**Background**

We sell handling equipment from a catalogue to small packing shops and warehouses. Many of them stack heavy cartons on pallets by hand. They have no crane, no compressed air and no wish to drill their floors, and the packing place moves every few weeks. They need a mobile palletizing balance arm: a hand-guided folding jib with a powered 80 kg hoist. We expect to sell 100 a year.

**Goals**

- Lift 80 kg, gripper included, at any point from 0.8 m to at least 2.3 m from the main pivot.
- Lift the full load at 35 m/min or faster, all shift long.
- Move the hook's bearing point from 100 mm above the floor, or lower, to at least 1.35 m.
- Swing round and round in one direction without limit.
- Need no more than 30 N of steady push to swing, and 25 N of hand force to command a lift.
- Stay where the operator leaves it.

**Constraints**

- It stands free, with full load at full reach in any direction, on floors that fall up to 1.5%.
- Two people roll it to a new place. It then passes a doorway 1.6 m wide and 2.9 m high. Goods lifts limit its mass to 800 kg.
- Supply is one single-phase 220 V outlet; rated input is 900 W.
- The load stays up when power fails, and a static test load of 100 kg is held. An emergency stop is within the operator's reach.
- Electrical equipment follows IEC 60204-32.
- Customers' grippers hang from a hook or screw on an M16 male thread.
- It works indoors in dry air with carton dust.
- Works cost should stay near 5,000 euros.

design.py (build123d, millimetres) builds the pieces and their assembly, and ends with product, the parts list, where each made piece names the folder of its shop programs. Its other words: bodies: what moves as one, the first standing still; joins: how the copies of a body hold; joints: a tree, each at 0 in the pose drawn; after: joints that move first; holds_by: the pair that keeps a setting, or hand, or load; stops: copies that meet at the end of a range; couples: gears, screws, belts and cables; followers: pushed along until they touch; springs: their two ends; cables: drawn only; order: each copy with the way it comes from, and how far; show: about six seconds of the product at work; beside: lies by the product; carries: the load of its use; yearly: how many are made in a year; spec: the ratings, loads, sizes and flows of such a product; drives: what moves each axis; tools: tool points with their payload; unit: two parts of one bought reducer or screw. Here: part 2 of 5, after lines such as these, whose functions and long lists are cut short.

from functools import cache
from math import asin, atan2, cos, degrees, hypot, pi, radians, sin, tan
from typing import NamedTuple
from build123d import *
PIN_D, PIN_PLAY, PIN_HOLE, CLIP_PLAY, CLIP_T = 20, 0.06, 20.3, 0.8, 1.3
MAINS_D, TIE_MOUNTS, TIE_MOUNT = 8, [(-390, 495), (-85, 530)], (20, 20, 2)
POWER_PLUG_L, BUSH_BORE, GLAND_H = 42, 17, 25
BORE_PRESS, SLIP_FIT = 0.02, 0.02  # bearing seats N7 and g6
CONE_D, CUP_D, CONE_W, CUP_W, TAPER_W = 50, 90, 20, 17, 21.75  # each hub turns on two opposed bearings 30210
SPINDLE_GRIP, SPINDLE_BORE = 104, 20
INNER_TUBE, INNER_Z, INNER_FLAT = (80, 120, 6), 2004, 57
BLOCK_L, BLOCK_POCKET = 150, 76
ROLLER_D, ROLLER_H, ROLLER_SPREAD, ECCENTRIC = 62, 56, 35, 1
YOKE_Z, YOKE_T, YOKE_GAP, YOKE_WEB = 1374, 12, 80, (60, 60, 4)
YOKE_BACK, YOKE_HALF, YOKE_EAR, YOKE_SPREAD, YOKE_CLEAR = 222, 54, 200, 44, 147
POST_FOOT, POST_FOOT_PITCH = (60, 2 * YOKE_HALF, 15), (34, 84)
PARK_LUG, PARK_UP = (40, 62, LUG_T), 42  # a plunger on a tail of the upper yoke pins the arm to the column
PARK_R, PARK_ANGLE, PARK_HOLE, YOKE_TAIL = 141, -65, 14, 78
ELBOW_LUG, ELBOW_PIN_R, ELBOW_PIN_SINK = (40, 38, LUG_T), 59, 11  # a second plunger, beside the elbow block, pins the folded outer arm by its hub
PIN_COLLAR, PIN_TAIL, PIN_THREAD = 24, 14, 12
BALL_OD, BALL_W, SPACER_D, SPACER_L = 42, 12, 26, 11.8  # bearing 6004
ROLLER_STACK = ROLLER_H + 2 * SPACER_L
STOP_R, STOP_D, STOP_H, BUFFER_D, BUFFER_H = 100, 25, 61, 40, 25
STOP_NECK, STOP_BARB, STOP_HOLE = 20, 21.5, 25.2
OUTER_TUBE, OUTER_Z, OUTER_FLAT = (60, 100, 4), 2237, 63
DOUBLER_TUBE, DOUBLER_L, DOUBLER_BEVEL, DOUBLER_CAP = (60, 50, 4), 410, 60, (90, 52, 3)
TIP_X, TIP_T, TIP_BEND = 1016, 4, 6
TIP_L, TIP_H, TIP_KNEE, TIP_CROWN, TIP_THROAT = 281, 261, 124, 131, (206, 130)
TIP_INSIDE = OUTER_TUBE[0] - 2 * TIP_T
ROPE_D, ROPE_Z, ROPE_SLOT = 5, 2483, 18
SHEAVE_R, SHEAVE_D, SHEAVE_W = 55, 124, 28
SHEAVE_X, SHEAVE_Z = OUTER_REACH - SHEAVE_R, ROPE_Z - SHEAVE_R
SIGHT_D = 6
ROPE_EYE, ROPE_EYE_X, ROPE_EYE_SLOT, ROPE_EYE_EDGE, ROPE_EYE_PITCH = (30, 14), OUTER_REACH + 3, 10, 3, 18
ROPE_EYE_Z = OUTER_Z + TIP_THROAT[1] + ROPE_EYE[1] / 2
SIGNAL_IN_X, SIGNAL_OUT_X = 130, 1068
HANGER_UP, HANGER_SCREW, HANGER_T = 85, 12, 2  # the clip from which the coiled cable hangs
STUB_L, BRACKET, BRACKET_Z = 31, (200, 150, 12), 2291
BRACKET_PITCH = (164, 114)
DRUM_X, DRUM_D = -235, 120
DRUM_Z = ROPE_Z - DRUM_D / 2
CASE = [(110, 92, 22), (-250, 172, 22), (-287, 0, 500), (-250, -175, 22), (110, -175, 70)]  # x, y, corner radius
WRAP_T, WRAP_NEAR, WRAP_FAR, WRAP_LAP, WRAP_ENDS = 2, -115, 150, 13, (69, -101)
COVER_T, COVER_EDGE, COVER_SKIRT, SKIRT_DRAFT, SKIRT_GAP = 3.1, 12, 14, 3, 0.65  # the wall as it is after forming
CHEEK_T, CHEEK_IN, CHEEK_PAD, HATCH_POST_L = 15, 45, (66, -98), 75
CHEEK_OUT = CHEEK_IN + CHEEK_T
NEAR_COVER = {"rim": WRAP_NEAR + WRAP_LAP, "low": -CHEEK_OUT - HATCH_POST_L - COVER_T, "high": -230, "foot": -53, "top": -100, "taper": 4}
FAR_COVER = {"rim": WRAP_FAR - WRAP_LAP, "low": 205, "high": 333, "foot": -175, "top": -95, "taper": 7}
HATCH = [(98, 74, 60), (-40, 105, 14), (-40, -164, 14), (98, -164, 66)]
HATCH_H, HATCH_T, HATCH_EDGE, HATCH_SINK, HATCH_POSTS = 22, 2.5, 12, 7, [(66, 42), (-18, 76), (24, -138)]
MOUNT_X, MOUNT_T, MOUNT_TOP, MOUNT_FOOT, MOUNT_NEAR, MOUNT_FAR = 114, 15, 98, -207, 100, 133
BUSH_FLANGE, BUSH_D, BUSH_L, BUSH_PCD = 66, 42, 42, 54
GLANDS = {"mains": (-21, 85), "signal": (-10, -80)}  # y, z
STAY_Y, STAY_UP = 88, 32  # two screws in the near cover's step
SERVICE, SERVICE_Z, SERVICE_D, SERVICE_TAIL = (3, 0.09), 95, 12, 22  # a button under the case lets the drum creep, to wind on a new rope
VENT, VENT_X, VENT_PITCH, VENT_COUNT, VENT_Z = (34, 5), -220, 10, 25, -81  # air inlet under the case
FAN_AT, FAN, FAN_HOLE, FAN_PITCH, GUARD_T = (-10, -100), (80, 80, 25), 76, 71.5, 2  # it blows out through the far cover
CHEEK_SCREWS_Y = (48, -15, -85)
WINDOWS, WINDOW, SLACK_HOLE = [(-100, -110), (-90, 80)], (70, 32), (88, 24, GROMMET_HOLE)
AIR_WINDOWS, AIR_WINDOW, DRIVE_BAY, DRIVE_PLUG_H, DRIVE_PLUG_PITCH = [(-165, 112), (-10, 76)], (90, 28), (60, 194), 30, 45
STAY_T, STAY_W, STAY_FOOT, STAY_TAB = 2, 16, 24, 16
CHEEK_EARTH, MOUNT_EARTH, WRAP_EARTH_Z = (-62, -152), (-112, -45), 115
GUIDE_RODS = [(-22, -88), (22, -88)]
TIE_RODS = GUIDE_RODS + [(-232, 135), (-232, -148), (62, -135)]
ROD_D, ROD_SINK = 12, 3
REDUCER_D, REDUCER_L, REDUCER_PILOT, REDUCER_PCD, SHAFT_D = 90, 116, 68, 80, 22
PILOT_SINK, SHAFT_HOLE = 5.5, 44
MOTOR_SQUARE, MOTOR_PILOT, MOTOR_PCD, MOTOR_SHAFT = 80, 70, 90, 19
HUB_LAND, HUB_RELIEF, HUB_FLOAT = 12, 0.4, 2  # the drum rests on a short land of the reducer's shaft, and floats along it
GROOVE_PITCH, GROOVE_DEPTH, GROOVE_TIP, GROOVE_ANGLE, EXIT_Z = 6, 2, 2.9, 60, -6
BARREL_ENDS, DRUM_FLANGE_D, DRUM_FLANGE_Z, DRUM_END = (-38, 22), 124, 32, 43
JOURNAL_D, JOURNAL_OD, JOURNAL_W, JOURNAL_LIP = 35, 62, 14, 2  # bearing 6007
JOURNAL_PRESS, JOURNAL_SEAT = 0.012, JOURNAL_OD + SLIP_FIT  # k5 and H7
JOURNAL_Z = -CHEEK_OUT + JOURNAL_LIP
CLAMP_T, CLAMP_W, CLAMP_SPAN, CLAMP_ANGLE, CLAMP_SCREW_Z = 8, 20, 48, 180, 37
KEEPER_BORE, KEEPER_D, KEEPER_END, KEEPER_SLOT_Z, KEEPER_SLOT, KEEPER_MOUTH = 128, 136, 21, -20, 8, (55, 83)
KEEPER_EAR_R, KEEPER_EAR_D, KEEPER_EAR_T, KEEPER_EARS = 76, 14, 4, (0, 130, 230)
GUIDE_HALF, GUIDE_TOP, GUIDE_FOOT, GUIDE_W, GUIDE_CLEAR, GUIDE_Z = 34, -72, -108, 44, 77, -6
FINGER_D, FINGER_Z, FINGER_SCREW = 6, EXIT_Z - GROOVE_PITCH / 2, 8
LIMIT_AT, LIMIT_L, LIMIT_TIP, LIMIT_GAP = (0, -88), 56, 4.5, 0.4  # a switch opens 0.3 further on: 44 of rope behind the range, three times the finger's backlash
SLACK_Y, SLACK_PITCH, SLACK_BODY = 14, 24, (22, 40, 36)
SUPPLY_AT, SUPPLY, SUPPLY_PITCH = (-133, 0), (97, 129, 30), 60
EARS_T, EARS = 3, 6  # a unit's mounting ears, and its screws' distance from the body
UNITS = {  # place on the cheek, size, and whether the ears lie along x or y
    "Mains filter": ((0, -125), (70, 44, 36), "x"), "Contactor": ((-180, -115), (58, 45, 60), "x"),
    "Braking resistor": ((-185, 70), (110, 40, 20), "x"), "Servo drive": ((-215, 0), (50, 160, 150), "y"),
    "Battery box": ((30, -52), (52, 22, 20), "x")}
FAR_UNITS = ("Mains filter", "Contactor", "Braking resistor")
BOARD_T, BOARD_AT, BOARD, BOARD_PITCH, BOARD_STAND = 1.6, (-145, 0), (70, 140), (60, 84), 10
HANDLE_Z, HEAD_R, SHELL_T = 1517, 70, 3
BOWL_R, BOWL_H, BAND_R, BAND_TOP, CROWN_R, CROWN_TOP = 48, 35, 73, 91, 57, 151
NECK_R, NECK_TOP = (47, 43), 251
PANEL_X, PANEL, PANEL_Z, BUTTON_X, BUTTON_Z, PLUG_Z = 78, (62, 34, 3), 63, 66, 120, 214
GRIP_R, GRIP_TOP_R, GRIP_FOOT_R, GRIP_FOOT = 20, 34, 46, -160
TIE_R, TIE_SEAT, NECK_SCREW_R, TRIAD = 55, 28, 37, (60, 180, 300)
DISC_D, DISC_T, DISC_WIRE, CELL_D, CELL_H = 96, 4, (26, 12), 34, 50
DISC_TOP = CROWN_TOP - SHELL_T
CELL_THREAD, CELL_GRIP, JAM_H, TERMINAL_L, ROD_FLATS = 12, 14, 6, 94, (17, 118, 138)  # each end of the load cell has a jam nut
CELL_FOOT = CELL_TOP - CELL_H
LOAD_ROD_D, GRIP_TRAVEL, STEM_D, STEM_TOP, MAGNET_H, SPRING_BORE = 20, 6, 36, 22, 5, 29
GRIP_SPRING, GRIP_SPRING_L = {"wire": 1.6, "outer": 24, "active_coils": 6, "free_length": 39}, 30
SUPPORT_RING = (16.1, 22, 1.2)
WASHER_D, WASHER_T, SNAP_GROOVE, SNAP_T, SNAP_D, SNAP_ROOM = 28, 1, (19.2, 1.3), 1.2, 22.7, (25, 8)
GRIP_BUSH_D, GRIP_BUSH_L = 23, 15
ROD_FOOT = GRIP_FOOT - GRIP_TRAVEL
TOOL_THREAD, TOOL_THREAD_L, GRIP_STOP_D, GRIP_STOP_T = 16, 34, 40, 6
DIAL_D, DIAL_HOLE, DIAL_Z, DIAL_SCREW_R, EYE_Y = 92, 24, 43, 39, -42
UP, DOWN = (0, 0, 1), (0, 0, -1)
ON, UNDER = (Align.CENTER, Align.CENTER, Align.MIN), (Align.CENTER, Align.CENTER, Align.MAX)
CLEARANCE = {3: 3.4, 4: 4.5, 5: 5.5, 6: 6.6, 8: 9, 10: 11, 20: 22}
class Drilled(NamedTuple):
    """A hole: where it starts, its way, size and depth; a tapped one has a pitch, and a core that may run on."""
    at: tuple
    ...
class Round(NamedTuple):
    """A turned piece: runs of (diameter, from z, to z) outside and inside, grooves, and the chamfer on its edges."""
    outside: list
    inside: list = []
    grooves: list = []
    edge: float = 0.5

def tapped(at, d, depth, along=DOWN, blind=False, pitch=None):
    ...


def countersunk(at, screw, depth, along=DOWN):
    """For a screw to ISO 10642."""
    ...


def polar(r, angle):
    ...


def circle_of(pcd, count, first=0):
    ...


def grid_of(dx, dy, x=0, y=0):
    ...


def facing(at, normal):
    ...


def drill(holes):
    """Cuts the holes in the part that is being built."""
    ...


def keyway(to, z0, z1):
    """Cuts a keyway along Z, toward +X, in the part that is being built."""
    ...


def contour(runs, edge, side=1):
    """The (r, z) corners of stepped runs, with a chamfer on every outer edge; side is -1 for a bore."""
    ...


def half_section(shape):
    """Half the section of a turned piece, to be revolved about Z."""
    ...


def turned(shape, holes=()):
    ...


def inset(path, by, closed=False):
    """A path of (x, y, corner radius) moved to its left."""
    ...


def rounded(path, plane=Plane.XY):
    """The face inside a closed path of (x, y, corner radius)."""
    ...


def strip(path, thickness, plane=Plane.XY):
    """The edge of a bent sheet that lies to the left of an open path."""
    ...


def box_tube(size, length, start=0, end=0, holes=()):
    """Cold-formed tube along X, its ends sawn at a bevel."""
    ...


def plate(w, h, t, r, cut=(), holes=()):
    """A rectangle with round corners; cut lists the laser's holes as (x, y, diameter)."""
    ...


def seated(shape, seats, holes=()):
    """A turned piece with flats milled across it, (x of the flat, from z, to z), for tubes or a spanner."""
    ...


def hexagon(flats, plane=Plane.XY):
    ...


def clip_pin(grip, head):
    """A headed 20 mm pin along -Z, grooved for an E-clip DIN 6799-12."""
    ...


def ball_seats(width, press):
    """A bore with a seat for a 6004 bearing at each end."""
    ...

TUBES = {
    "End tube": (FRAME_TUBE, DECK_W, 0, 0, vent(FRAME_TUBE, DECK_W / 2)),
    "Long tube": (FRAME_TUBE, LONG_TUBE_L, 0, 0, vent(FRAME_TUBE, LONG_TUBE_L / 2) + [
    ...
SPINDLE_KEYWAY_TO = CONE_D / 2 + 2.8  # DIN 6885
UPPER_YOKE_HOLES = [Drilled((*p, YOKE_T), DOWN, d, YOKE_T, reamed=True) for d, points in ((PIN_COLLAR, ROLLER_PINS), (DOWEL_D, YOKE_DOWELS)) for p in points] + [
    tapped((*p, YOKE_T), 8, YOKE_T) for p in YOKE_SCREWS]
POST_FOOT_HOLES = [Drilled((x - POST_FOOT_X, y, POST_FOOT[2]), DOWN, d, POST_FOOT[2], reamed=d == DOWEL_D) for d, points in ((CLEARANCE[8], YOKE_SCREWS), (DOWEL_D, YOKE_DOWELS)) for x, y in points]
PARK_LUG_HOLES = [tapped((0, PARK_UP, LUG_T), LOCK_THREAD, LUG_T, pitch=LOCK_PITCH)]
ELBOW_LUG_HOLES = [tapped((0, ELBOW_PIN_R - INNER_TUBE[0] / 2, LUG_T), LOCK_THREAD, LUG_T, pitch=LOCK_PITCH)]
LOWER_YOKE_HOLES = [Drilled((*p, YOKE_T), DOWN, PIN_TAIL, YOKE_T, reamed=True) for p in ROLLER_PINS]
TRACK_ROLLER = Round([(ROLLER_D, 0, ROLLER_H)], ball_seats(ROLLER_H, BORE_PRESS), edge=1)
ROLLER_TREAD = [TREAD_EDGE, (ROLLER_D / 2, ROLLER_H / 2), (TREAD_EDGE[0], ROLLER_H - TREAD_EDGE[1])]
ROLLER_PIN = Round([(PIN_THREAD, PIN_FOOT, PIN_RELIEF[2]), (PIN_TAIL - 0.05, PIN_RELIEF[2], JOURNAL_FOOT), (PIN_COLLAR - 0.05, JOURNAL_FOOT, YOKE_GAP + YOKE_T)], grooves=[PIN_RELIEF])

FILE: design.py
ROLLER_PIN_HOLES = [Drilled((0, y, YOKE_GAP + YOKE_T), DOWN, 4, 6) for y in (-7, 7)]  # for a pin spanner
SPACERS = {name: Round([(SPACER_D, 0, length)], [(PIN_D + 0.5, 0, length)], edge=0.3)
           for name, length in (("Bearing spacer", SPACER_L), ("Roller sleeve", ROLLER_H - 2 * BALL_W), ("Sheave ring", SHEAVE_W - 2 * BALL_W))}
STOP_POST = Round([(STOP_D, -INNER_TUBE[1], STOP_H), (STOP_BARB, STOP_H, STOP_H + BUFFER_H + 2)], grooves=[(STOP_NECK, STOP_H, STOP_H + BUFFER_H)], edge=0.8)


def make_inner_arm_tube():
    return box_tube(*TUBES["Inner arm tube"])


def make_roller_post():
    return box_tube(*TUBES["Roller post"])


def make_brace():
    return box_tube(*TUBES["Brace"])


def make_elbow_block():
    w, h, _ = INNER_TUBE
    with BuildPart() as part:
        Box(BLOCK_L, w, h)
        Cylinder(CONE_D / 2, h, mode=Mode.SUBTRACT)
        keyway(SPINDLE_KEYWAY_TO, -h / 2, h / 2)
        with Locations((0, 0, -h / 2)):
            Cylinder(BLOCK_POCKET / 2, h - SPINDLE_GRIP, align=ON, mode=Mode.SUBTRACT)  # for the locknut and its socket spanner
    return part.part


def yoke_outline(tail=()):
    """An ear for each roller; the far one may run on to a tail."""
    angles = (*tail, -YOKE_SPREAD, YOKE_SPREAD)
    *far, near = [(*polar(YOKE_EAR, angle), 20) for angle in angles]
    with BuildSketch() as face:
        add(rounded([(0, 0, 0), *far, (YOKE_BACK, -YOKE_HALF, 10), (YOKE_BACK, YOKE_HALF, 10), near]))
        Circle(YOKE_CLEAR, mode=Mode.SUBTRACT)
        fillet([face.vertices().sort_by_distance((*polar(YOKE_CLEAR, angle), 0))[0] for angle in (angles[0], angles[-1])], 6)
    return face.sketch


def make_post_foot():
    """The roller bracket is screwed and dowelled under it."""
    return plate(*POST_FOOT, 10, holes=POST_FOOT_HOLES)


def make_upper_yoke():
    with BuildPart() as part:
        extrude(yoke_outline([-YOKE_TAIL]), YOKE_T)
        drill(UPPER_YOKE_HOLES)
    return part.part


def make_lower_yoke():
    with BuildPart() as part:
        extrude(yoke_outline(), YOKE_T)
        drill(LOWER_YOKE_HOLES)
    return part.part


def make_yoke_web():
    return box_tube(*TUBES["Yoke web"])


def make_park_lug():
    w, h, t = PARK_LUG
    with BuildPart() as part:
        extrude(rounded([(-w / 2, 0, 0), (w / 2, 0, 0), (w / 2, h, 15), (-w / 2, h, 15)]), t)
        drill(PARK_LUG_HOLES)
    return part.part


def make_elbow_lug():
    w, h, t = ELBOW_LUG
    with BuildPart() as part:
        extrude(rounded([(-w / 2, 0, 0), (w / 2, 0, 0), (w / 2, h, 15), (-w / 2, h, 15)]), t)
        drill(ELBOW_LUG_HOLES)
    return part.part


def make_track_roller():
    """Its tread is crowned, so that it bears in the middle however the post leans."""
    rim = ROLLER_D / 2 - TRACK_ROLLER.edge
    with BuildPart() as part:
        with BuildSketch(Plane.XZ):
            with BuildLine():
                tread = ThreePointArc(*ROLLER_TREAD)
                Polyline(tread @ 1, (rim, ROLLER_H), *contour(TRACK_ROLLER.inside, TRACK_ROLLER.edge, -1)[::-1], (rim, 0), tread @ 0)
            make_face()
        revolve(axis=Axis.Z)
    return part.part


def make_roller_pin():
    """The roller's journal is off centre: turning the pin sets it against the track."""
    with BuildPart() as part:
        revolve(half_section(ROLLER_PIN), Axis.Z)
        with BuildSketch():
            Circle(PIN_COLLAR)
            with Locations((ECCENTRIC, 0)):
                Circle((PIN_D - SLIP_FIT) / 2, mode=Mode.SUBTRACT)
        extrude(amount=ROLLER_STACK, mode=Mode.SUBTRACT)
        drill(ROLLER_PIN_HOLES)
    return part.part


def make_bearing_spacer():
    return turned(SPACERS["Bearing spacer"])


def make_roller_sleeve():
    return turned(SPACERS["Roller sleeve"])


def make_sheave_ring():
    return turned(SPACERS["Sheave ring"])


def make_stop_post():
    """It is welded into both walls of the arm, and the buffer snaps over its head."""
    return turned(STOP_POST)


# ================================================================ outer arm
TIP_OUTLINE = [(0, 0), (TIP_KNEE, 0), TIP_THROAT, (TIP_L, TIP_THROAT[1]), (TIP_L, TIP_H), (TIP_CROWN, TIP_H), (0, OUTER_TUBE[1])]
ROOF_PATH = [(TIP_L, TIP_H, 0), (TIP_CROWN, TIP_H, TIP_BEND + TIP_T), (0, OUTER_TUBE[1], 0)]
ROOF_SLOT = (22, 36)  # the rope's slot, before and after the bend
FLOOR_END = 0.93  # of the way to the throat: the sheave needs the rest
FLOOR_PATH = [(0, 0, 0), (TIP_KNEE, 0, TIP_BEND + TIP_T), (TIP_KNEE + FLOOR_END * (TIP_THROAT[0] - TIP_KNEE), FLOOR_END * TIP_THROAT[1], 0)]
FLOOR_SLOPE = degrees(atan2(TIP_THROAT[1], TIP_THROAT[0] - TIP_KNEE))
HANGER_AT = Vector(TIP_KNEE, 0) + Vector(polar(HANGER_UP, FLOOR_SLOPE))
FLOOR_HOLES = [tapped((SIGNAL_OUT_X - TIP_X, 0, TIP_INSIDE / 2), 16, TIP_T, (0, 1, 0), pitch=1.5),
               tapped((HANGER_AT.X, HANGER_AT.Y, TIP_INSIDE / 2 + HANGER_SCREW), 4, TIP_T, (*polar(1, FLOOR_SLOPE + 90), 0))]
SHEAVE = Round([(SHEAVE_D, 0, SHEAVE_W)], ball_seats(SHEAVE_W, 4 * BORE_PRESS), edge=1)
SHEAVE_GROOVE = 6
SHEAVE_PIN = clip_pin(OUTER_TUBE[0], 26)
ROPE_EYE_W, EYE_SCREWS = TIP_INSIDE - 0.8, (-ROPE_EYE_PITCH / 2, ROPE_EYE_PITCH / 2)
ROPE_EYE_HOLES = [tapped((x, 0, 0), 4, 14, (0, 1, 0), blind=True) for x in EYE_SCREWS]
TIP_SIDE_SCREWS = [(ROPE_EYE_X + x - TIP_X, ROPE_EYE_Z - OUTER_Z) for x in EYE_SCREWS]


def make_outer_arm_tube():
    return box_tube(*TUBES["Outer arm tube"])


def make_doubler():
    return box_tube(*TUBES["Doubler"])


def make_doubler_cap():
    return plate(*DOUBLER_CAP, 3)


def make_hoist_stub():
    return box_tube(*TUBES["Hoist stub"])


def make_hoist_bracket():
    return plate(*BRACKET, 10, [(*p, CLEARANCE[10]) for p in grid_of(*BRACKET_PITCH)])


def make_tip_side():
    with BuildPart() as part:
        with BuildSketch():
            Polygon(*TIP_OUTLINE, align=None)
            fillet([v for v in vertices() if v.X in (TIP_KNEE, TIP_CROWN)], TIP_BEND + TIP_T)
            fillet(vertices().group_by(Axis.X)[-1], 3)
            with Locations((SHEAVE_X - TIP_X, SHEAVE_Z - OUTER_Z)):
                Circle(PIN_HOLE / 2, mode=Mode.SUBTRACT)
            with Locations((SHEAVE_X - TIP_X, ROPE_Z - OUTER_Z)):
                Circle(SIGHT_D / 2, mode=Mode.SUBTRACT)
        extrude(amount=TIP_T)
    return part.part


def make_tip_back():
    """The other side of the tip, to which the rope eye is screwed."""
    side = make_tip_side()
    with BuildPart() as part:
        add(side)
        with Locations(*TIP_SIDE_SCREWS):
            Hole(CLEARANCE[4] / 2, TIP_T)
    return part.part


def make_tip_roof():
    first, corner, last = (Vector(p[:2]) for p in ROOF_PATH)
    ends = [corner + (p - corner).normalized() * length for p, length in zip((first, last), ROOF_SLOT)]
    slot = inset([(ends[0].X, ends[0].Y, 0), (corner.X, corner.Y, 0), (ends[1].X, ends[1].Y, 0)], -1)
    with BuildPart() as part:
        extrude(strip(ROOF_PATH, TIP_T), TIP_INSIDE, dir=UP)
        extrude(strip(slot, 3 * TIP_T, Plane.XY.offset((TIP_INSIDE - ROPE_SLOT) / 2)), ROPE_SLOT, dir=UP, mode=Mode.SUBTRACT)
    return part.part


def make_tip_floor():
    with BuildPart() as part:
        extrude(strip(FLOOR_PATH, TIP_T), TIP_INSIDE, dir=UP)
        drill(FLOOR_HOLES)
    return part.part


def make_sheave():
    with BuildPart() as part:
        revolve(half_section(SHEAVE), Axis.Z)
        with BuildSketch(Plane.XZ), Locations((SHEAVE_R - ROPE_D / 2 + SHEAVE_W / 2, SHEAVE_W / 2)):
            SlotOverall(SHEAVE_W, SHEAVE_GROOVE)
        revolve(axis=Axis.Z, mode=Mode.SUBTRACT)
    return part.part


def make_sheave_pin():
    return turned(SHEAVE_PIN)


def make_rope_eye():
    """A hardened fork, open toward the sheave, that keeps the rope on it when the handle is pulled aside."""
    with BuildPart() as part:
        Box(ROPE_EYE[0], ROPE_EYE_W, ROPE_EYE[1], align=(Align.CENTER, Align.MIN, Align.CENTER))
        with BuildSketch(), Locations((-ROPE_EYE[0] / 2, TIP_INSIDE / 2)):
            SlotCenterToCenter(ROPE_EYE[0], ROPE_EYE_SLOT)
        extrude(amount=ROPE_EYE[1], both=True, mode=Mode.SUBTRACT)
        fillet([e for e in part.edges(Select.LAST) if e.bounding_box().size.Z < 1e-6 and abs(e.center().Y - TIP_INSIDE / 2) < ROPE_EYE_SLOT], ROPE_EYE_EDGE)
        drill(ROPE_EYE_HOLES)
    return part.part


# ================================================================ hoist
def station(side, share, z, depth=0):
    """A point on a flat side of the case, a share of the way along it, and the normal that points out."""
    a, b = Vector(CASE[side][:2]), Vector(CASE[side + 1][:2])
    out = Vector(b.Y - a.Y, a.X - b.X).normalized()
    return tuple(a + (b - a) * share - out * depth + Vector(0, 0, z)), tuple(out)


def ears(name):
    """Where the two screws of an electrical unit stand on its cheek."""
    (x, y), size, way = UNITS[name]
    return [(x + s * (size[0] / 2 + EARS), y) if way == "x" else (x, y + s * (size[1] / 2 + EARS)) for s in (-1, 1)]


def on_step(up, depth=0):
    """A point so far up the inside of the near cover's step and so deep within it, as (x, height over the bearing cheek)."""
    return Vector(NEAR_COVER["foot"], HATCH_POST_L) + Vector(polar(up, STEP_SLOPE)) + Vector(polar(depth, STEP_SLOPE + 90))


def cheek_edge_holes():
    sides = [tapped(at, 4, 10, tuple(-Vector(out)), blind=True) for at, out in (station(*s, CHEEK_T / 2, CHEEK_INSET) for s in WRAP_STATIONS)]
    return sides + [tapped((MOUNT_X, y, CHEEK_T / 2), 6, 14, (-1, 0, 0), blind=True) for y in CHEEK_SCREWS_Y]


def cheek_face_holes(units):
    return [Drilled((*p, CHEEK_T), DOWN, CLEARANCE[6], CHEEK_T) for p in TIE_RODS] + [tapped((*LIMIT_AT, CHEEK_T), 12, CHEEK_T, pitch=1)] + [
        tapped((*p, CHEEK_T), 4, CHEEK_T) for name in units for p in ears(name)]


WRAP_STATIONS = [(0, 0.25), (0, 0.75), (3, 0.2), (3, 0.65)]
COVER_STATIONS = [(0, 0.14), (0, 0.86), (1, 0.3), (2, 0.7), (3, 0.12), (3, 0.74)]
CHEEK_INSET = WRAP_T + 0.1
WRAP_PATH = [(CASE[0][0], WRAP_ENDS[0], 0), *CASE, (CASE[-1][0], WRAP_ENDS[1], 0)]
CHEEK_SCREWS_Z = [way * (CHEEK_IN + CHEEK_T / 2) for way in (-1, 1)]
COVER_SCREWS_Z = [WRAP_NEAR + WRAP_LAP / 2, WRAP_FAR - WRAP_LAP / 2]
CLINCH_HOLE = 5.4
WRAP_HOLES = [(s, z, CLEARANCE[4]) for z in CHEEK_SCREWS_Z for s in WRAP_STATIONS] + [(s, z, CLINCH_HOLE) for z in COVER_SCREWS_Z for s in COVER_STATIONS] + [
    (COVER_STATIONS[-1], WRAP_EARTH_Z, 4), (SERVICE, SERVICE_Z, SERVICE_D + 0.2)]
VENTS = [VENT_X + k * VENT_PITCH for k in range(VENT_COUNT)]
FAN_SCREWS, KEEPER_SCREWS = grid_of(FAN_PITCH, FAN_PITCH, *FAN_AT), [polar(KEEPER_EAR_R, a) for a in KEEPER_EARS]
STEP_SLOPE = degrees(atan2(NEAR_COVER["low"] - NEAR_COVER["high"], NEAR_COVER["top"] - NEAR_COVER["foot"]))
STEP_IN = (*polar(1, STEP_SLOPE + 90), 0)
STAY_KNEE, STAY_TIP = (on_step(STAY_UP + way * STAY_TAB, STAY_T) for way in (-1, 1))
STAY_PATH = [(STAY_TIP.X, STAY_TIP.Y, 0), (STAY_KNEE.X, STAY_KNEE.Y, 2 * STAY_T), (STAY_KNEE.X, 0, 3 * STAY_T), (STAY_KNEE.X + STAY_FOOT, 0, 0)]
STAY_SCREW_X = STAY_PATH[-1][0] - STAY_W / 2
REDUCER_SCREWS, MOTOR_SCREWS = circle_of(REDUCER_PCD, 4, 45), circle_of(MOTOR_PCD, 4, 45)
SUPPLY_SCREWS = [(SUPPLY_AT[0], SUPPLY_AT[1] + way * SUPPLY_PITCH / 2) for way in (-1, 1)]
BOARD_SCREWS = grid_of(*BOARD_PITCH, *BOARD_AT)
MOTOR_CHEEK_HOLES = cheek_face_holes([*FAR_UNITS, "Servo drive"]) + [tapped((*CHEEK_EARTH, CHEEK_T), 4, CHEEK_T)] + [Drilled((*p, CHEEK_T), DOWN, CLEARANCE[3], CHEEK_T) for p in SUPPLY_SCREWS] + [countersunk((*p, 0), 6, CHEEK_T, UP) for p in REDUCER_SCREWS]
BEARING_CHEEK_HOLES = (cheek_face_holes(["Battery box"]) + [tapped((*p, 0), 3, 8, UP, blind=True) for p in BOARD_SCREWS]
                       + [tapped((*p, CHEEK_T), 4, CHEEK_T) for p in HATCH_POSTS + KEEPER_SCREWS + [(STAY_SCREW_X, way * STAY_Y) for way in (-1, 1)]])
MOTOR_CHEEK_CUTS, BEARING_CHEEK_CUTS = [(p, AIR_WINDOW) for p in AIR_WINDOWS], [(UNITS["Servo drive"][0], DRIVE_BAY)]
BUSH_SCREWS = [(way * BUSH_PCD / 2, DRUM_D / 2) for way in (-1, 1)]
SLACK_SCREWS = [(0, SLACK_Y + way * SLACK_PITCH / 2) for way in (-1, 1)]
MOUNT_SCREWS = [(-z, y) for z in CHEEK_SCREWS_Z for y in CHEEK_SCREWS_Y]
BRACKET_BOLTS = grid_of(*BRACKET_PITCH, 0, BRACKET_Z - DRUM_Z)
MOUNT_HOLES = ([countersunk((*p, MOUNT_T), 6, MOUNT_T) for p in MOUNT_SCREWS] + [countersunk((*p, MOUNT_T), 4, MOUNT_T) for p in SLACK_SCREWS]
               + [tapped((*p, MOUNT_T), 10, MOUNT_T) for p in BRACKET_BOLTS] + [tapped((*p, MOUNT_T), 4, MOUNT_T) for p in BUSH_SCREWS]
               + [tapped((-z, y, MOUNT_T), 16, MOUNT_T, pitch=1.5) for y, z in GLANDS.values()] + [tapped((*MOUNT_EARTH, 0), 4, 9, UP, blind=True)])
BUSH_PILOT, BUSH_FLANGE_T = 40, 6
ROPE_BUSH = Round([(BUSH_PILOT - 0.3, -8, 0), (BUSH_FLANGE, 0, BUSH_FLANGE_T), (BUSH_D, BUSH_FLANGE_T, BUSH_L)], [(34, -8, BUSH_L)], edge=1)
BUSH_HOLES = [Drilled((x, 0, BUSH_FLANGE_T), DOWN, CLEARANCE[4], BUSH_FLANGE_T) for x, _ in BUSH_SCREWS]
ROD_L = 2 * (CHEEK_IN + ROD_SINK)
TIE_ROD = Round([(ROD_D - 0.1, 0, ROD_L)])
TIE_ROD_HOLES = [tapped((0, 0, ROD_L), 6, 16, blind=True), tapped((0, 0, 0), 6, 16, UP, blind=True)]
DRUM_ROOT, LAND_TOP = DRUM_D - 2 * GROOVE_DEPTH, DRUM_END - HUB_FLOAT
DRUM = Round([(JOURNAL_D + JOURNAL_PRESS, JOURNAL_Z, JOURNAL_Z + JOURNAL_W), (42, JOURNAL_Z + JOURNAL_W, BARREL_ENDS[0]), (DRUM_D, BARREL_ENDS[0], DRUM_FLANGE_Z), (DRUM_FLANGE_D, DRUM_FLANGE_Z, DRUM_END)],
             [(SHAFT_D + HUB_RELIEF, JOURNAL_Z, LAND_TOP - HUB_LAND), (SHAFT_D, LAND_TOP - HUB_LAND, LAND_TOP), (32, LAND_TOP, DRUM_END)], [(DRUM_ROOT - 0.4, BARREL_ENDS[1], DRUM_FLANGE_Z)], 1)
GROOVE_TURNS = 12
GROOVE_START = EXIT_Z - GROOVE_PITCH / 4 - GROOVE_TURNS / 2 * GROOVE_PITCH  # where its middle passes +X
KEYWAY_TO = SHAFT_D / 2 + 2.8  # DIN 6885
CLAMP_WAYS = [(*polar(1, way * CLAMP_SPAN / 4), 0) for way in (-1, 1)]
DRUM_HOLES = [tapped((*polar(DRUM_FLANGE_D / 2, CLAMP_ANGLE + way * CLAMP_SPAN / 4), CLAMP_SCREW_Z), 5, 12, (*polar(-1, CLAMP_ANGLE + way * CLAMP_SPAN / 4), 0), blind=True) for way in (-1, 1)]
CLAMP_HOLES = [Drilled((x * (DRUM_FLANGE_D / 2 + CLAMP_T), y * (DRUM_FLANGE_D / 2 + CLAMP_T), CLAMP_SCREW_Z - DRUM_END + CLAMP_W), (-x, -y, 0), CLEARANCE[5], CLAMP_T + 1) for x, y, _ in CLAMP_WAYS]
GUIDE_HOLES = [Drilled((*p, GUIDE_W), DOWN, ROD_D, GUIDE_W, reamed=True) for p in GUIDE_RODS]
FINGER_MOUTH = (0, GUIDE_FOOT, FINGER_Z - GUIDE_Z + GUIDE_W / 2)
FINGER_HOLES = [tapped(FINGER_MOUTH, FINGER_SCREW, FINGER_SCREW + 2, (0, 1, 0), blind=True), Drilled(FINGER_MOUTH, (0, 1, 0), FINGER_D, -GUIDE_FOOT - GUIDE_CLEAR + 1, reamed=True)]
FINGER_L, FINGER_TIP = -GUIDE_FOOT - FINGER_SCREW - DRUM_ROOT / 2 - 0.3, GROOVE_TIP + 0.1
FINGER_R = FINGER_D / 2 - 0.025
FINGER = [(0, 0), (FINGER_R - 0.5, 0), (FINGER_R, 0.5), (FINGER_R, FINGER_L - (FINGER_R - FINGER_TIP / 2) / tan(radians(GROOVE_ANGLE / 2))), (FINGER_TIP / 2, FINGER_L), (0, FINGER_L)]
HATCH_WINDOW = (*UNITS["Battery box"][0], 90)


def cheek_outline(cuts):
    with BuildSketch() as face:
        add(rounded(inset(CASE, CHEEK_INSET, closed=True)))
        with Locations((MOUNT_X, CHEEK_PAD[1])):
            Rectangle(20, CHEEK_PAD[0] - CHEEK_PAD[1], align=(Align.MAX, Align.MIN))
        with Locations(*(station(*s, 0, CHEEK_INSET)[0] for s in COVER_STATIONS)):
            Circle(7, mode=Mode.SUBTRACT)  # the wrap's nuts pass here
        with Locations(*WINDOWS):
            SlotOverall(*WINDOW, rotation=90, mode=Mode.SUBTRACT)
        with Locations(SLACK_HOLE[:2]):
            Circle(SLACK_HOLE[2] / 2, mode=Mode.SUBTRACT)
        for middle, size in cuts:
            with Locations(middle):
                RectangleRounded(*size, 8, mode=Mode.SUBTRACT)
    return face.sketch


def make_motor_cheek():
    with BuildPart() as part:
        extrude(cheek_outline(MOTOR_CHEEK_CUTS), CHEEK_T)
        with Locations((0, 0, CHEEK_T)):
            CounterBoreHole(SHAFT_HOLE / 2, REDUCER_PILOT / 2, PILOT_SINK)
        with Locations(*TIE_RODS):
            Cylinder(ROD_D / 2, ROD_SINK, align=ON, mode=Mode.SUBTRACT)
        drill(MOTOR_CHEEK_HOLES + cheek_edge_holes())
    return part.part


def make_bearing_cheek():
    with BuildPart() as part:
        extrude(cheek_outline(BEARING_CHEEK_CUTS), CHEEK_T)
        with Locations((0, 0, CHEEK_T)):
            CounterBoreHole(JOURNAL_OD / 2 - 4, JOURNAL_SEAT / 2, CHEEK_T - JOURNAL_LIP)
            with Locations(*TIE_RODS):
                Cylinder(ROD_D / 2, ROD_SINK, align=UNDER, mode=Mode.SUBTRACT)
        drill(BEARING_CHEEK_HOLES + cheek_edge_holes())
    return part.part


def make_mount_plate():
    with BuildPart() as part:
        with BuildSketch():
            add(rounded([(-MOUNT_FAR, MOUNT_FOOT, 12), (MOUNT_NEAR, MOUNT_FOOT, 12), (MOUNT_NEAR, MOUNT_TOP, 30), (-MOUNT_FAR, MOUNT_TOP, 30)]))
            with Locations((0, DRUM_D / 2)):
                Circle(BUSH_PILOT / 2, mode=Mode.SUBTRACT)
        extrude(amount=MOUNT_T)
        drill(MOUNT_HOLES)
    return part.part


def make_rope_bush():
    return turned(ROPE_BUSH, BUSH_HOLES)


def make_tie_rod():
    return turned(TIE_ROD, TIE_ROD_HOLES)


def make_drum():
    flank = (GROOVE_DEPTH + 0.3) * tan(radians(GROOVE_ANGLE / 2))
    with BuildSketch(Plane.XZ) as section:
        Polygon((DRUM_ROOT / 2, -GROOVE_TIP / 2), (DRUM_D / 2 + 0.3, -GROOVE_TIP / 2 - flank), (DRUM_D / 2 + 0.3, GROOVE_TIP / 2 + flank), (DRUM_ROOT / 2, GROOVE_TIP / 2), align=None)
    one_turn = sweep(section.sketch, Helix(GROOVE_PITCH, GROOVE_PITCH, DRUM_D / 2), is_frenet=True)
    with BuildPart() as part:
        revolve(half_section(DRUM), Axis.Z)
        for k in range(GROOVE_TURNS):
            add(Pos(0, 0, GROOVE_START + k * GROOVE_PITCH) * one_turn, mode=Mode.SUBTRACT)
        keyway(KEYWAY_TO, JOURNAL_Z, DRUM_END)
        drill(DRUM_HOLES)
    return part.part


def make_rope_clamp():
    """A shoe on the drum's flange that holds the rope's dead end in the relief beside it."""
    with BuildPart() as part:
        with BuildSketch():
            Circle(DRUM_FLANGE_D / 2 + CLAMP_T)
            Circle(DRUM_FLANGE_D / 2, mode=Mode.SUBTRACT)
            Polygon((0, 0), polar(DRUM_D, -CLAMP_SPAN / 2), polar(DRUM_D, CLAMP_SPAN / 2), align=None, mode=Mode.INTERSECT)
        extrude(amount=CLAMP_W)
        drill(CLAMP_HOLES)
    return part.part


def make_rope_keeper():
    """A sleeve round the drum, 1 clear of the rope, so that no slack turn can leave its groove."""
    with BuildPart() as part:
        with BuildSketch(Plane.XY.offset(-CHEEK_IN)):
            for angle in KEEPER_EARS:
                SlotCenterPoint(polar(KEEPER_EAR_R / 2, angle), polar(KEEPER_EAR_R, angle), KEEPER_EAR_D)
            with Locations(*KEEPER_SCREWS):
                Circle(CLEARANCE[4] / 2, mode=Mode.SUBTRACT)
        extrude(amount=KEEPER_EAR_T)
        with Locations((0, 0, -CHEEK_IN)):
            Cylinder(KEEPER_D / 2, CHEEK_IN + KEEPER_END, align=ON)
            Cylinder(KEEPER_BORE / 2, CHEEK_IN + KEEPER_END, align=ON, mode=Mode.SUBTRACT)
        with BuildSketch(Plane.XY.offset(KEEPER_SLOT_Z)):  # the ways of the rope and of the guide's finger
            Polygon((0, 0), *(polar(KEEPER_D, angle) for angle in KEEPER_MOUTH), align=None)
            Rectangle(KEEPER_SLOT, KEEPER_D, align=(Align.CENTER, Align.MAX))
        extrude(amount=KEEPER_END - KEEPER_SLOT_Z, mode=Mode.SUBTRACT)
    return part.part


def guide_outline():
    with BuildSketch() as face:
        add(rounded([(-GUIDE_HALF, GUIDE_FOOT, 8), (GUIDE_HALF, GUIDE_FOOT, 8), (GUIDE_HALF, GUIDE_TOP, 4), (-GUIDE_HALF, GUIDE_TOP, 4)]))
        Circle(GUIDE_CLEAR, mode=Mode.SUBTRACT)
    return face.sketch


def make_rope_guide():
    """It follows the groove on two greased rods, and trips the limit switches."""
    with BuildPart() as part:
        extrude(guide_outline(), GUIDE_W)
        drill(GUIDE_HOLES + FINGER_HOLES)
    return part.part


def make_guide_finger():
    with BuildPart() as part:
        with BuildSketch(Plane.XZ):
            Polygon(*FINGER, align=None)
        revolve(axis=Axis.Z)
    return part.part

def make_hoist_wrap():
    with BuildPart() as part:
        extrude(strip(WRAP_PATH, WRAP_T, Plane.XY.offset(WRAP_NEAR)), WRAP_FAR - WRAP_NEAR, dir=UP)
        drill([Drilled(at, tuple(-Vector(out)), d, WRAP_T) for s, z, d in WRAP_HOLES for at, out in [station(*s, z)]])
        with BuildSketch(Plane.XZ.offset(-CASE[3][1])), Locations(*((x, VENT_Z) for x in VENTS)):
            SlotOverall(*VENT, rotation=90)
        extrude(amount=-WRAP_T, mode=Mode.SUBTRACT)
    return part.part


def make_cover_stay():
    """It stands on the bearing cheek, and takes a screw of the near cover's step."""
    with BuildPart() as part:
        extrude(strip(STAY_PATH, STAY_T, Plane.XY.offset(-STAY_W / 2)), STAY_W, dir=UP)
        drill([Drilled(tuple(on_step(STAY_UP)), STEP_IN, CLINCH_HOLE, STAY_T), Drilled((STAY_SCREW_X, 0, 0), (0, 1, 0), CLEARANCE[4], STAY_T)])
    return part.part


def cover_body(cover, wall, past=0):
    """The solid within a cover's inner face (wall = 0) or outer face: a skirt over the wrap, a tapered dome, and a step in it."""
    way = 1 if cover["high"] > 0 else -1
    rim, low, high = cover["rim"], *(cover[key] - way * (COVER_T - wall) for key in ("low", "high"))
    skirt = rim + way * COVER_SKIRT
    lean = abs(high - skirt) * tan(radians(cover["taper"]))
    at_skirt = inset(CASE, -wall - SKIRT_GAP, closed=True)
    at_end = [(x, y, r) for (x, y, _), (_, _, r) in zip(inset(at_skirt, lean, closed=True), at_skirt)]
    at_rim = inset(at_skirt, -(COVER_SKIRT + past) * tan(radians(SKIRT_DRAFT)), closed=True)
    off = 1 if cover["foot"] > cover["top"] else -1
    shift = off * wall * 0.6
    step = [(off * 400, low, 0), (cover["foot"] + shift, low, 16 + COVER_T - wall), (cover["top"] + shift, high, 16 + wall), (-off * 400, high, 0), (-off * 400, 0, 0), (off * 400, 0, 0)]
    with BuildPart() as part:
        loft([rounded(at_rim, Plane.XY.offset(rim - way * past)), rounded(at_skirt, Plane.XY.offset(skirt))], ruled=True)
        loft([rounded(at_skirt, Plane.XY.offset(skirt)), rounded(at_end, Plane.XY.offset(high + way))], ruled=True)
        extrude(rounded(step, Plane.XZ), 300, both=True, mode=Mode.INTERSECT)
        roof = [f for f in part.faces() if abs(f.normal_at().Y) < 1e-6 and way * f.bounding_box().center().Z > way * low - 1 and f.bounding_box().size.Y > 150]
        fillet([e for f in roof for e in f.edges() if sum(e in g.edges() for g in roof) == 1], COVER_EDGE - COVER_T + wall)
    return part.part


def cover_holes(z):
    return [Drilled(at, tuple(-Vector(out)), CLEARANCE[4], COVER_T + 2) for at, out in (station(*s, z, -COVER_T - 2) for s in COVER_STATIONS)]


STEP_SCREW = on_step(STAY_UP, -COVER_T)
NEAR_COVER_HOLES = (cover_holes(COVER_SCREWS_Z[0]) + [Drilled((STEP_SCREW.X, way * STAY_Y, -CHEEK_OUT - STEP_SCREW.Y), (STEP_IN[0], 0, -STEP_IN[1]), CLEARANCE[4], COVER_T + 1) for way in (-1, 1)]
                    + [Drilled((x, y, NEAR_COVER["low"]), UP, d, COVER_T + 1) for x, y, d in [HATCH_WINDOW] + [(*p, CLEARANCE[4]) for p in HATCH_POSTS]])
FAR_COVER_HOLES = cover_holes(COVER_SCREWS_Z[1]) + [Drilled((x, y, FAR_COVER["high"]), DOWN, d, COVER_T + 1) for x, y, d in [(*FAN_AT, FAN_HOLE)] + [(*p, CLEARANCE[4]) for p in FAN_SCREWS]]


def make_near_cover():
    outside, inside = cover_body(NEAR_COVER, COVER_T), cover_body(NEAR_COVER, 0, past=1)
    with BuildPart() as part:
        add(outside)
        add(inside, mode=Mode.SUBTRACT)
        drill(NEAR_COVER_HOLES)
    return part.part


def make_far_cover():
    outside, inside = cover_body(FAR_COVER, COVER_T), cover_body(FAR_COVER, 0, past=1)
    with BuildPart() as part:
        add(outside)
        add(inside, mode=Mode.SUBTRACT)
        drill(FAR_COVER_HOLES)
    return part.part


def make_battery_hatch():
    with BuildPart() as part:
        extrude(rounded(HATCH), HATCH_H, dir=DOWN)
        fillet(part.faces().sort_by(Axis.Z)[0].edges(), HATCH_EDGE)
        with BuildPart(mode=Mode.SUBTRACT) as hollow:
            extrude(rounded(inset(HATCH, HATCH_T, closed=True)), HATCH_H - HATCH_T, dir=DOWN)
            fillet(hollow.faces().sort_by(Axis.Z)[0].edges(), HATCH_EDGE - HATCH_T)
        with Locations(*HATCH_POSTS):
            Cylinder(6.5, HATCH_H - 1, align=UNDER)
        with Locations(*(facing((*p, -HATCH_H), DOWN) for p in HATCH_POSTS)):
            CounterBoreHole(CLEARANCE[4] / 2, 4.25, HATCH_SINK)
    return part.part


def make_control_board():
    return plate(*BOARD, BOARD_T, 3, [(*p, 3.2) for p in grid_of(*BOARD_PITCH)])


# ================================================================ handle
TIES, NECK_SCREWS = [polar(TIE_R, a) for a in TRIAD], [polar(NECK_SCREW_R, a) for a in TRIAD]
DIAL_SCREWS, DISC_WIRES = [polar(DIAL_SCREW_R, a) for a in (45, 180, 315)], [polar(DISC_WIRE[0], a) for a in (0, 240)]
GRIP_SEATS = (ROD_FOOT + GRIP_SPRING_L + WASHER_T, BOWL_H - GRIP_SPRING_L - WASHER_T)
ROD_STEP = GRIP_SEATS[0] + SUPPORT_RING[2]
LOAD_ROD = Round([(TOOL_THREAD, ROD_FOOT - TOOL_THREAD_L, ROD_STEP), (LOAD_ROD_D, ROD_STEP, DISC_TOP - DISC_T), (CELL_THREAD, DISC_TOP - DISC_T, CELL_FOOT + CELL_GRIP)],
                 grooves=[(13, ROD_FOOT - 3, ROD_FOOT), (SNAP_GROOVE[0], GRIP_SEATS[1] - SNAP_GROOVE[1], GRIP_SEATS[1]), (9.5, DISC_TOP - DISC_T, DISC_TOP - 1)], edge=0.5)
GRIP_STOP_L = GRIP_SEATS[0] - ROD_FOOT
GRIP_STOP = Round([(GRIP_STOP_D, -GRIP_STOP_T, 0), (LOAD_ROD_D - 0.1, 0, GRIP_STOP_L)], [(TOOL_THREAD + 0.2, -GRIP_STOP_T, GRIP_STOP_L)], edge=0.3)
GRIP_EDGE, GRIP_TOP = 0.4, -GRIP_TRAVEL
GRIP_OUTLINE = [(0, GRIP_FOOT, 0), (GRIP_FOOT_R, GRIP_FOOT, 2), (GRIP_FOOT_R, GRIP_FOOT + 6, 2), (GRIP_R - 1, GRIP_FOOT + 14, 14), (GRIP_R + 1.5, GRIP_FOOT / 2, 400),
                (GRIP_R - 1, GRIP_TOP - 20, 12), (GRIP_TOP_R, GRIP_TOP - 12, 3), (GRIP_TOP_R, GRIP_TOP, 2), (STEM_D / 2, GRIP_TOP, 0),
                (STEM_D / 2, STEM_TOP - GRIP_EDGE, 0), (STEM_D / 2 - GRIP_EDGE, STEM_TOP, 0), (0, STEM_TOP, 0)]
GRIP_BUSHES = (GRIP_SEATS[0] + SNAP_ROOM[1], GRIP_SEATS[1] - SNAP_ROOM[1] - GRIP_BUSH_L)
GRIP_STEPS = [GRIP_FOOT, GRIP_SEATS[0], *(z + length for z in GRIP_BUSHES for length in (0, GRIP_BUSH_L)), GRIP_SEATS[1], STEM_TOP]
GRIP_BORE = list(zip((SPRING_BORE, SNAP_ROOM[0], GRIP_BUSH_D - 0.08, LOAD_ROD_D + 1, GRIP_BUSH_D - 0.08, SNAP_ROOM[0], SPRING_BORE), GRIP_STEPS, GRIP_STEPS[1:]))
PANEL_WALL, PANEL_HOLE, SOCKET_TAIL = 9, 16.3, 19  # where a button or socket is nutted in a shell


def socket_boss(face, z, way):
    """Adds a flat seat for a panel part to the shell that is being built."""
    with Locations(facing((way[0] * face, way[1] * face, z), way)):
        Cylinder(14.5, PANEL_WALL, align=UNDER)
        Cylinder(PANEL_HOLE / 2, PANEL_WALL, align=UNDER, mode=Mode.SUBTRACT)


def bowl_section(wall):
    with BuildSketch(Plane.XZ) as section:
        with BuildLine():
            side = RadiusArc((BOWL_R - wall / 2, wall), (HEAD_R - wall, BOWL_H), -(42 - wall))
            Polyline(side @ 1, (0, BOWL_H), (0, wall), side @ 0)
        make_face()
    return section.sketch


def make_handle_bowl():
    with BuildPart() as part:
        revolve(bowl_section(0), Axis.Z)
        with BuildPart(mode=Mode.SUBTRACT):
            revolve(bowl_section(SHELL_T), Axis.Z)
            with Locations(*TIES):
                Cylinder(6.5, BOWL_H, align=ON, mode=Mode.SUBTRACT)
            with Locations((0, EYE_Y)):
                Cylinder(7, 12, align=ON, mode=Mode.SUBTRACT)
        with Locations(*(facing((*p, 0), DOWN) for p in TIES)):
            CounterBoreHole(CLEARANCE[4] / 2, 4, TIE_SEAT)
        Hole(STEM_D / 2 + 1)
        with Locations((0, EYE_Y)):
            Hole(4.05)
    return part.part


def make_handle_band():
    lip = HEAD_R - SHELL_T - 1
    with BuildPart() as part:
        with BuildSketch(Plane.XZ):
            with BuildLine():
                ThreePointArc((HEAD_R, BOWL_H), (BAND_R, PANEL_Z), (HEAD_R, BAND_TOP))
                Polyline((HEAD_R, BAND_TOP), (0, BAND_TOP), (0, BOWL_H), (HEAD_R, BOWL_H))
            make_face()
        revolve(axis=Axis.Z)
        with BuildSketch(Plane.YZ.offset(PANEL_X)), Locations((0, PANEL_Z)):
            RectangleRounded(PANEL[0] + 12, PANEL[1] + 12, 8)
        extrude(amount=-24)
        fillet(part.faces().sort_by(Axis.X)[-1].edges(), 3)
        with BuildSketch(Plane.XY.offset(BOWL_H - 2)):
            Circle(lip)
            Circle(lip - 2.5, mode=Mode.SUBTRACT)
        extrude(amount=BAND_TOP - BOWL_H + 4)
        with BuildPart(mode=Mode.SUBTRACT):
            with BuildSketch(Plane.XZ):
                Polygon((0, BOWL_H + SHELL_T), (HEAD_R - SHELL_T, BOWL_H + SHELL_T), (BAND_R - SHELL_T, PANEL_Z), (HEAD_R - SHELL_T, BAND_TOP - 5), (lip - 2.5, BAND_TOP - 2), (lip - 2.5, BAND_TOP), (0, BAND_TOP), align=None)
            revolve(axis=Axis.Z)
            with Locations(*TIES):
                Cylinder(5, BAND_TOP, align=ON, mode=Mode.SUBTRACT)
            with Locations(*DIAL_SCREWS):
                Cylinder(4, DIAL_Z, align=ON, mode=Mode.SUBTRACT)
        with BuildSketch(Plane.YZ.offset(PANEL_X)), Locations((0, PANEL_Z)):
            RectangleRounded(PANEL[0] + 0.4, PANEL[1] + 0.4, 4)
        extrude(amount=-PANEL[2], mode=Mode.SUBTRACT)
        with Locations((PANEL_X, 0, PANEL_Z)):
            Box(30, 36, 18, mode=Mode.SUBTRACT)
        with Locations(*TIES):
            Hole(CLEARANCE[4] / 2, BAND_TOP)
        with Locations((0, EYE_Y - 9)):
            Hole(4, DIAL_Z)
        Hole(LOAD_ROD_D / 2 + 0.3, DIAL_Z)
        drill([Drilled((*p, DIAL_Z), DOWN, 4, 7) for p in DIAL_SCREWS])
    return part.part


def make_handle_crown():
    with BuildPart() as part:
        revolve(rounded([(0, BAND_TOP, 0), (HEAD_R, BAND_TOP, 0), (CROWN_R, CROWN_TOP, 8), (0, CROWN_TOP, 0)], Plane.XZ), Axis.Z)
        with BuildPart(mode=Mode.SUBTRACT):
            revolve(rounded([(0, BAND_TOP, 0), (HEAD_R - SHELL_T, BAND_TOP, 0), (CROWN_R - SHELL_T + 0.6, DISC_TOP, 5), (0, DISC_TOP, 0)], Plane.XZ), Axis.Z)
            with Locations(*TIES):
                Cylinder(5.5, DISC_TOP - 8, align=ON, mode=Mode.SUBTRACT)
        for way in ((1, 0, 0), (0, 1, 0)):
            socket_boss(BUTTON_X, BUTTON_Z, way)
        with Locations((0, 0, CROWN_TOP)):
            Hole(NECK_SCREW_R - 5, SHELL_T)
            with Locations(*NECK_SCREWS):
                Hole(CLEARANCE[4] / 2, SHELL_T)
        drill([Drilled((*p, BAND_TOP), UP, 5, 10) for p in TIES])
    return part.part


def make_handle_neck():
    with BuildPart() as part:
        revolve(rounded([(0, CROWN_TOP, 0), (NECK_R[0], CROWN_TOP, 0), (NECK_R[1], NECK_TOP, 8), (0, NECK_TOP, 0)], Plane.XZ), Axis.Z)
        with BuildPart(mode=Mode.SUBTRACT):
            revolve(rounded([(0, CROWN_TOP, 0), (NECK_R[0] - SHELL_T, CROWN_TOP, 0), (NECK_R[1] - SHELL_T, NECK_TOP - SHELL_T, 5), (0, NECK_TOP - SHELL_T, 0)], Plane.XZ), Axis.Z)
            with Locations(*(facing((*p, CROWN_TOP), UP) for p in NECK_SCREWS)):
                Cylinder(7.5, 14, align=ON, mode=Mode.SUBTRACT)
        socket_boss(NECK_R[0] - 1, PLUG_Z, (1, 0, 0))
        with Locations((0, 0, NECK_TOP)):
            Hole(CELL_D / 2 + 1, SHELL_T)
        drill([Drilled((*p, CROWN_TOP), UP, 5, 10) for p in NECK_SCREWS])
    return part.part


def make_grip():
    with BuildPart() as part:
        revolve(rounded(GRIP_OUTLINE, Plane.XZ), Axis.Z)
        with BuildSketch(Plane.XZ):
            Polygon((0, GRIP_FOOT), *contour(GRIP_BORE, GRIP_EDGE, -1), (0, STEM_TOP), align=None)
        revolve(axis=Axis.Z, mode=Mode.SUBTRACT)
    return part.part


def make_grip_spring():
    with BuildPart() as part:
        Cylinder(GRIP_SPRING["outer"] / 2, GRIP_SPRING_L, align=ON)
        Cylinder(GRIP_SPRING["outer"] / 2 - GRIP_SPRING["wire"], GRIP_SPRING_L, align=ON, mode=Mode.SUBTRACT)
    return part.part


def make_grip_stop():
    """Its sleeve guides the lower spring and washer."""
    return turned(GRIP_STOP)


def make_load_rod():
    flats, z0, z1 = ROD_FLATS
    return seated(LOAD_ROD, [(way * flats / 2, z0, z1) for way in (-1, 1)])


def make_carrier_disc():
    with BuildPart() as part:
        with BuildSketch():
            Circle(DISC_D / 2)
            Circle(6.2, mode=Mode.SUBTRACT)
            with Locations(*NECK_SCREWS):
                Circle(CLEARANCE[4] / 2, mode=Mode.SUBTRACT)
            with Locations(*DISC_WIRES):
                Circle(DISC_WIRE[1] / 2, mode=Mode.SUBTRACT)
        extrude(amount=DISC_T)
    return part.part


def make_handle_board():
    with BuildPart() as part:
        with BuildSketch():
            Circle(DIAL_D / 2)
            Circle(DIAL_HOLE / 2, mode=Mode.SUBTRACT)
            with Locations(*DIAL_SCREWS):
                Circle(1.6, mode=Mode.SUBTRACT)
        extrude(amount=BOARD_T)
    return part.part


# ================================================================ standard parts
@cache
def screw(standard, d, length):
    with BuildPart() as part:
        Cylinder(d / 2, length, align=UNDER)
        chamfer(part.edges().sort_by(Axis.Z)[0], min(0.12 * d, 0.6))
        if standard == "ISO4762":
            Cylinder({3: 5.5, 4: 7, 5: 8.5, 6: 10, 8: 13, 12: 18, 20: 30}[d] / 2, d, align=ON)
            chamfer(part.edges().sort_by(Axis.Z)[-1], 0.08 * d)
        elif standard == "ISO7380":
            revolve(rounded([(0, 0, 0), (0.95 * d, 0, 0), (0.9 * d, 0.4 * d, 0.4 * d), (0.4 * d, 0.55 * d, 0), (0, 0.55 * d, 0)], Plane.XZ), Axis.Z)
        elif standard == "ISO10642":
            Cone(d / 2, 1.12 * d, 0.62 * d, align=UNDER)
        elif standard == "ISO4017":
            extrude(hexagon({8: 13, 10: 16}[d]), 0.65 * d)
        if standard != "ISO4017":
            extrude(hexagon(0.6 * d, Plane.XY.offset(part.part.bounding_box().max.Z)), -0.4 * d, mode=Mode.SUBTRACT)
    return part.part


@cache
def nut(d, flats, height):
    with BuildPart() as part:
        extrude(hexagon(flats), height)
        Hole(d / 2)
    return part.part


def thin_nut(d):
    return nut(d, 1.5 * d, d / 2)


@cache
def ring(bore, outside, height, edge=0):
    return turned(Round([(outside, 0, height)], [(bore, 0, height)], edge=edge))


def stack(*runs, bore=0):
    """A bought part of plain round steps."""
    return turned(Round(list(runs), [(bore, runs[0][1], runs[-1][2])] if bore else [], edge=0))


def make_e_clip():
    with BuildPart() as part:
        with BuildSketch():
            Circle(11.5)
            Circle(6, mode=Mode.SUBTRACT)
            Polygon((0, 4.5), (0, -4.5), (12, -6.5), (12, 6.5), align=None, mode=Mode.SUBTRACT)
        extrude(amount=CLIP_T)
    return part.part


def make_snap_ring():
    with BuildPart() as part:
        with BuildSketch():
            Circle(SNAP_D / 2)
            Circle(SNAP_GROOVE[0] / 2, mode=Mode.SUBTRACT)
            Rectangle(SNAP_D, 2, align=(Align.MIN, Align.CENTER), mode=Mode.SUBTRACT)
        extrude(amount=SNAP_T)
    return part.part


def make_spacer_post(d, flats, length):
    with BuildPart() as part:
        extrude(hexagon(flats), length)
        Cylinder(d / 2, 6, align=UNDER)
        drill([Drilled((0, 0, length), DOWN, d, 2 * d + 1)])
    return part.part


def make_gland():
    with BuildPart() as part:
        extrude(hexagon(19), 3.5)
        revolve(half_section(Round([(16, -8, 0), (15.2, 0, 5.5), (21.2, 5.5, 20), (17, 20, GLAND_H)])), Axis.Z)
        Hole(4.5)
    return part.part


def make_window_liner():
    with BuildPart() as part:
        for more, height in ((0, -CHEEK_T), (4, 1.5)):
            with BuildSketch():
                SlotOverall(WINDOW[0] + more, WINDOW[1] + more, rotation=90)
                SlotOverall(WINDOW[0] - 3, WINDOW[1] - 3, rotation=90, mode=Mode.SUBTRACT)
            extrude(amount=height)
    return part.part


def make_cable_clip(cable):
    """A P-clip: the cable runs along X."""
    with BuildPart() as part:
        with BuildSketch(Plane.YZ):
            Rectangle(HANGER_SCREW + 5, HANGER_T, align=Align.MIN)
            with Locations((0, cable / 2 + HANGER_T)):
                Circle(cable / 2 + HANGER_T)
                Circle(cable / 2, mode=Mode.SUBTRACT)
        extrude(amount=5, both=True)
        drill([Drilled((0, HANGER_SCREW, HANGER_T), DOWN, CLEARANCE[4], HANGER_T)])
    return part.part


def make_tie_mount():
    """A self-adhesive pad with a cable tie: the cable runs along X."""
    with BuildPart() as part:
        add(plate(*TIE_MOUNT, 2))
        with BuildSketch(Plane.YZ), Locations((0, TIE_MOUNT[2] + MAINS_D / 2 + 1)):
            Circle(MAINS_D / 2 + 1.5)
            Circle(MAINS_D / 2, mode=Mode.SUBTRACT)
        extrude(amount=2.5, both=True)
    return part.part
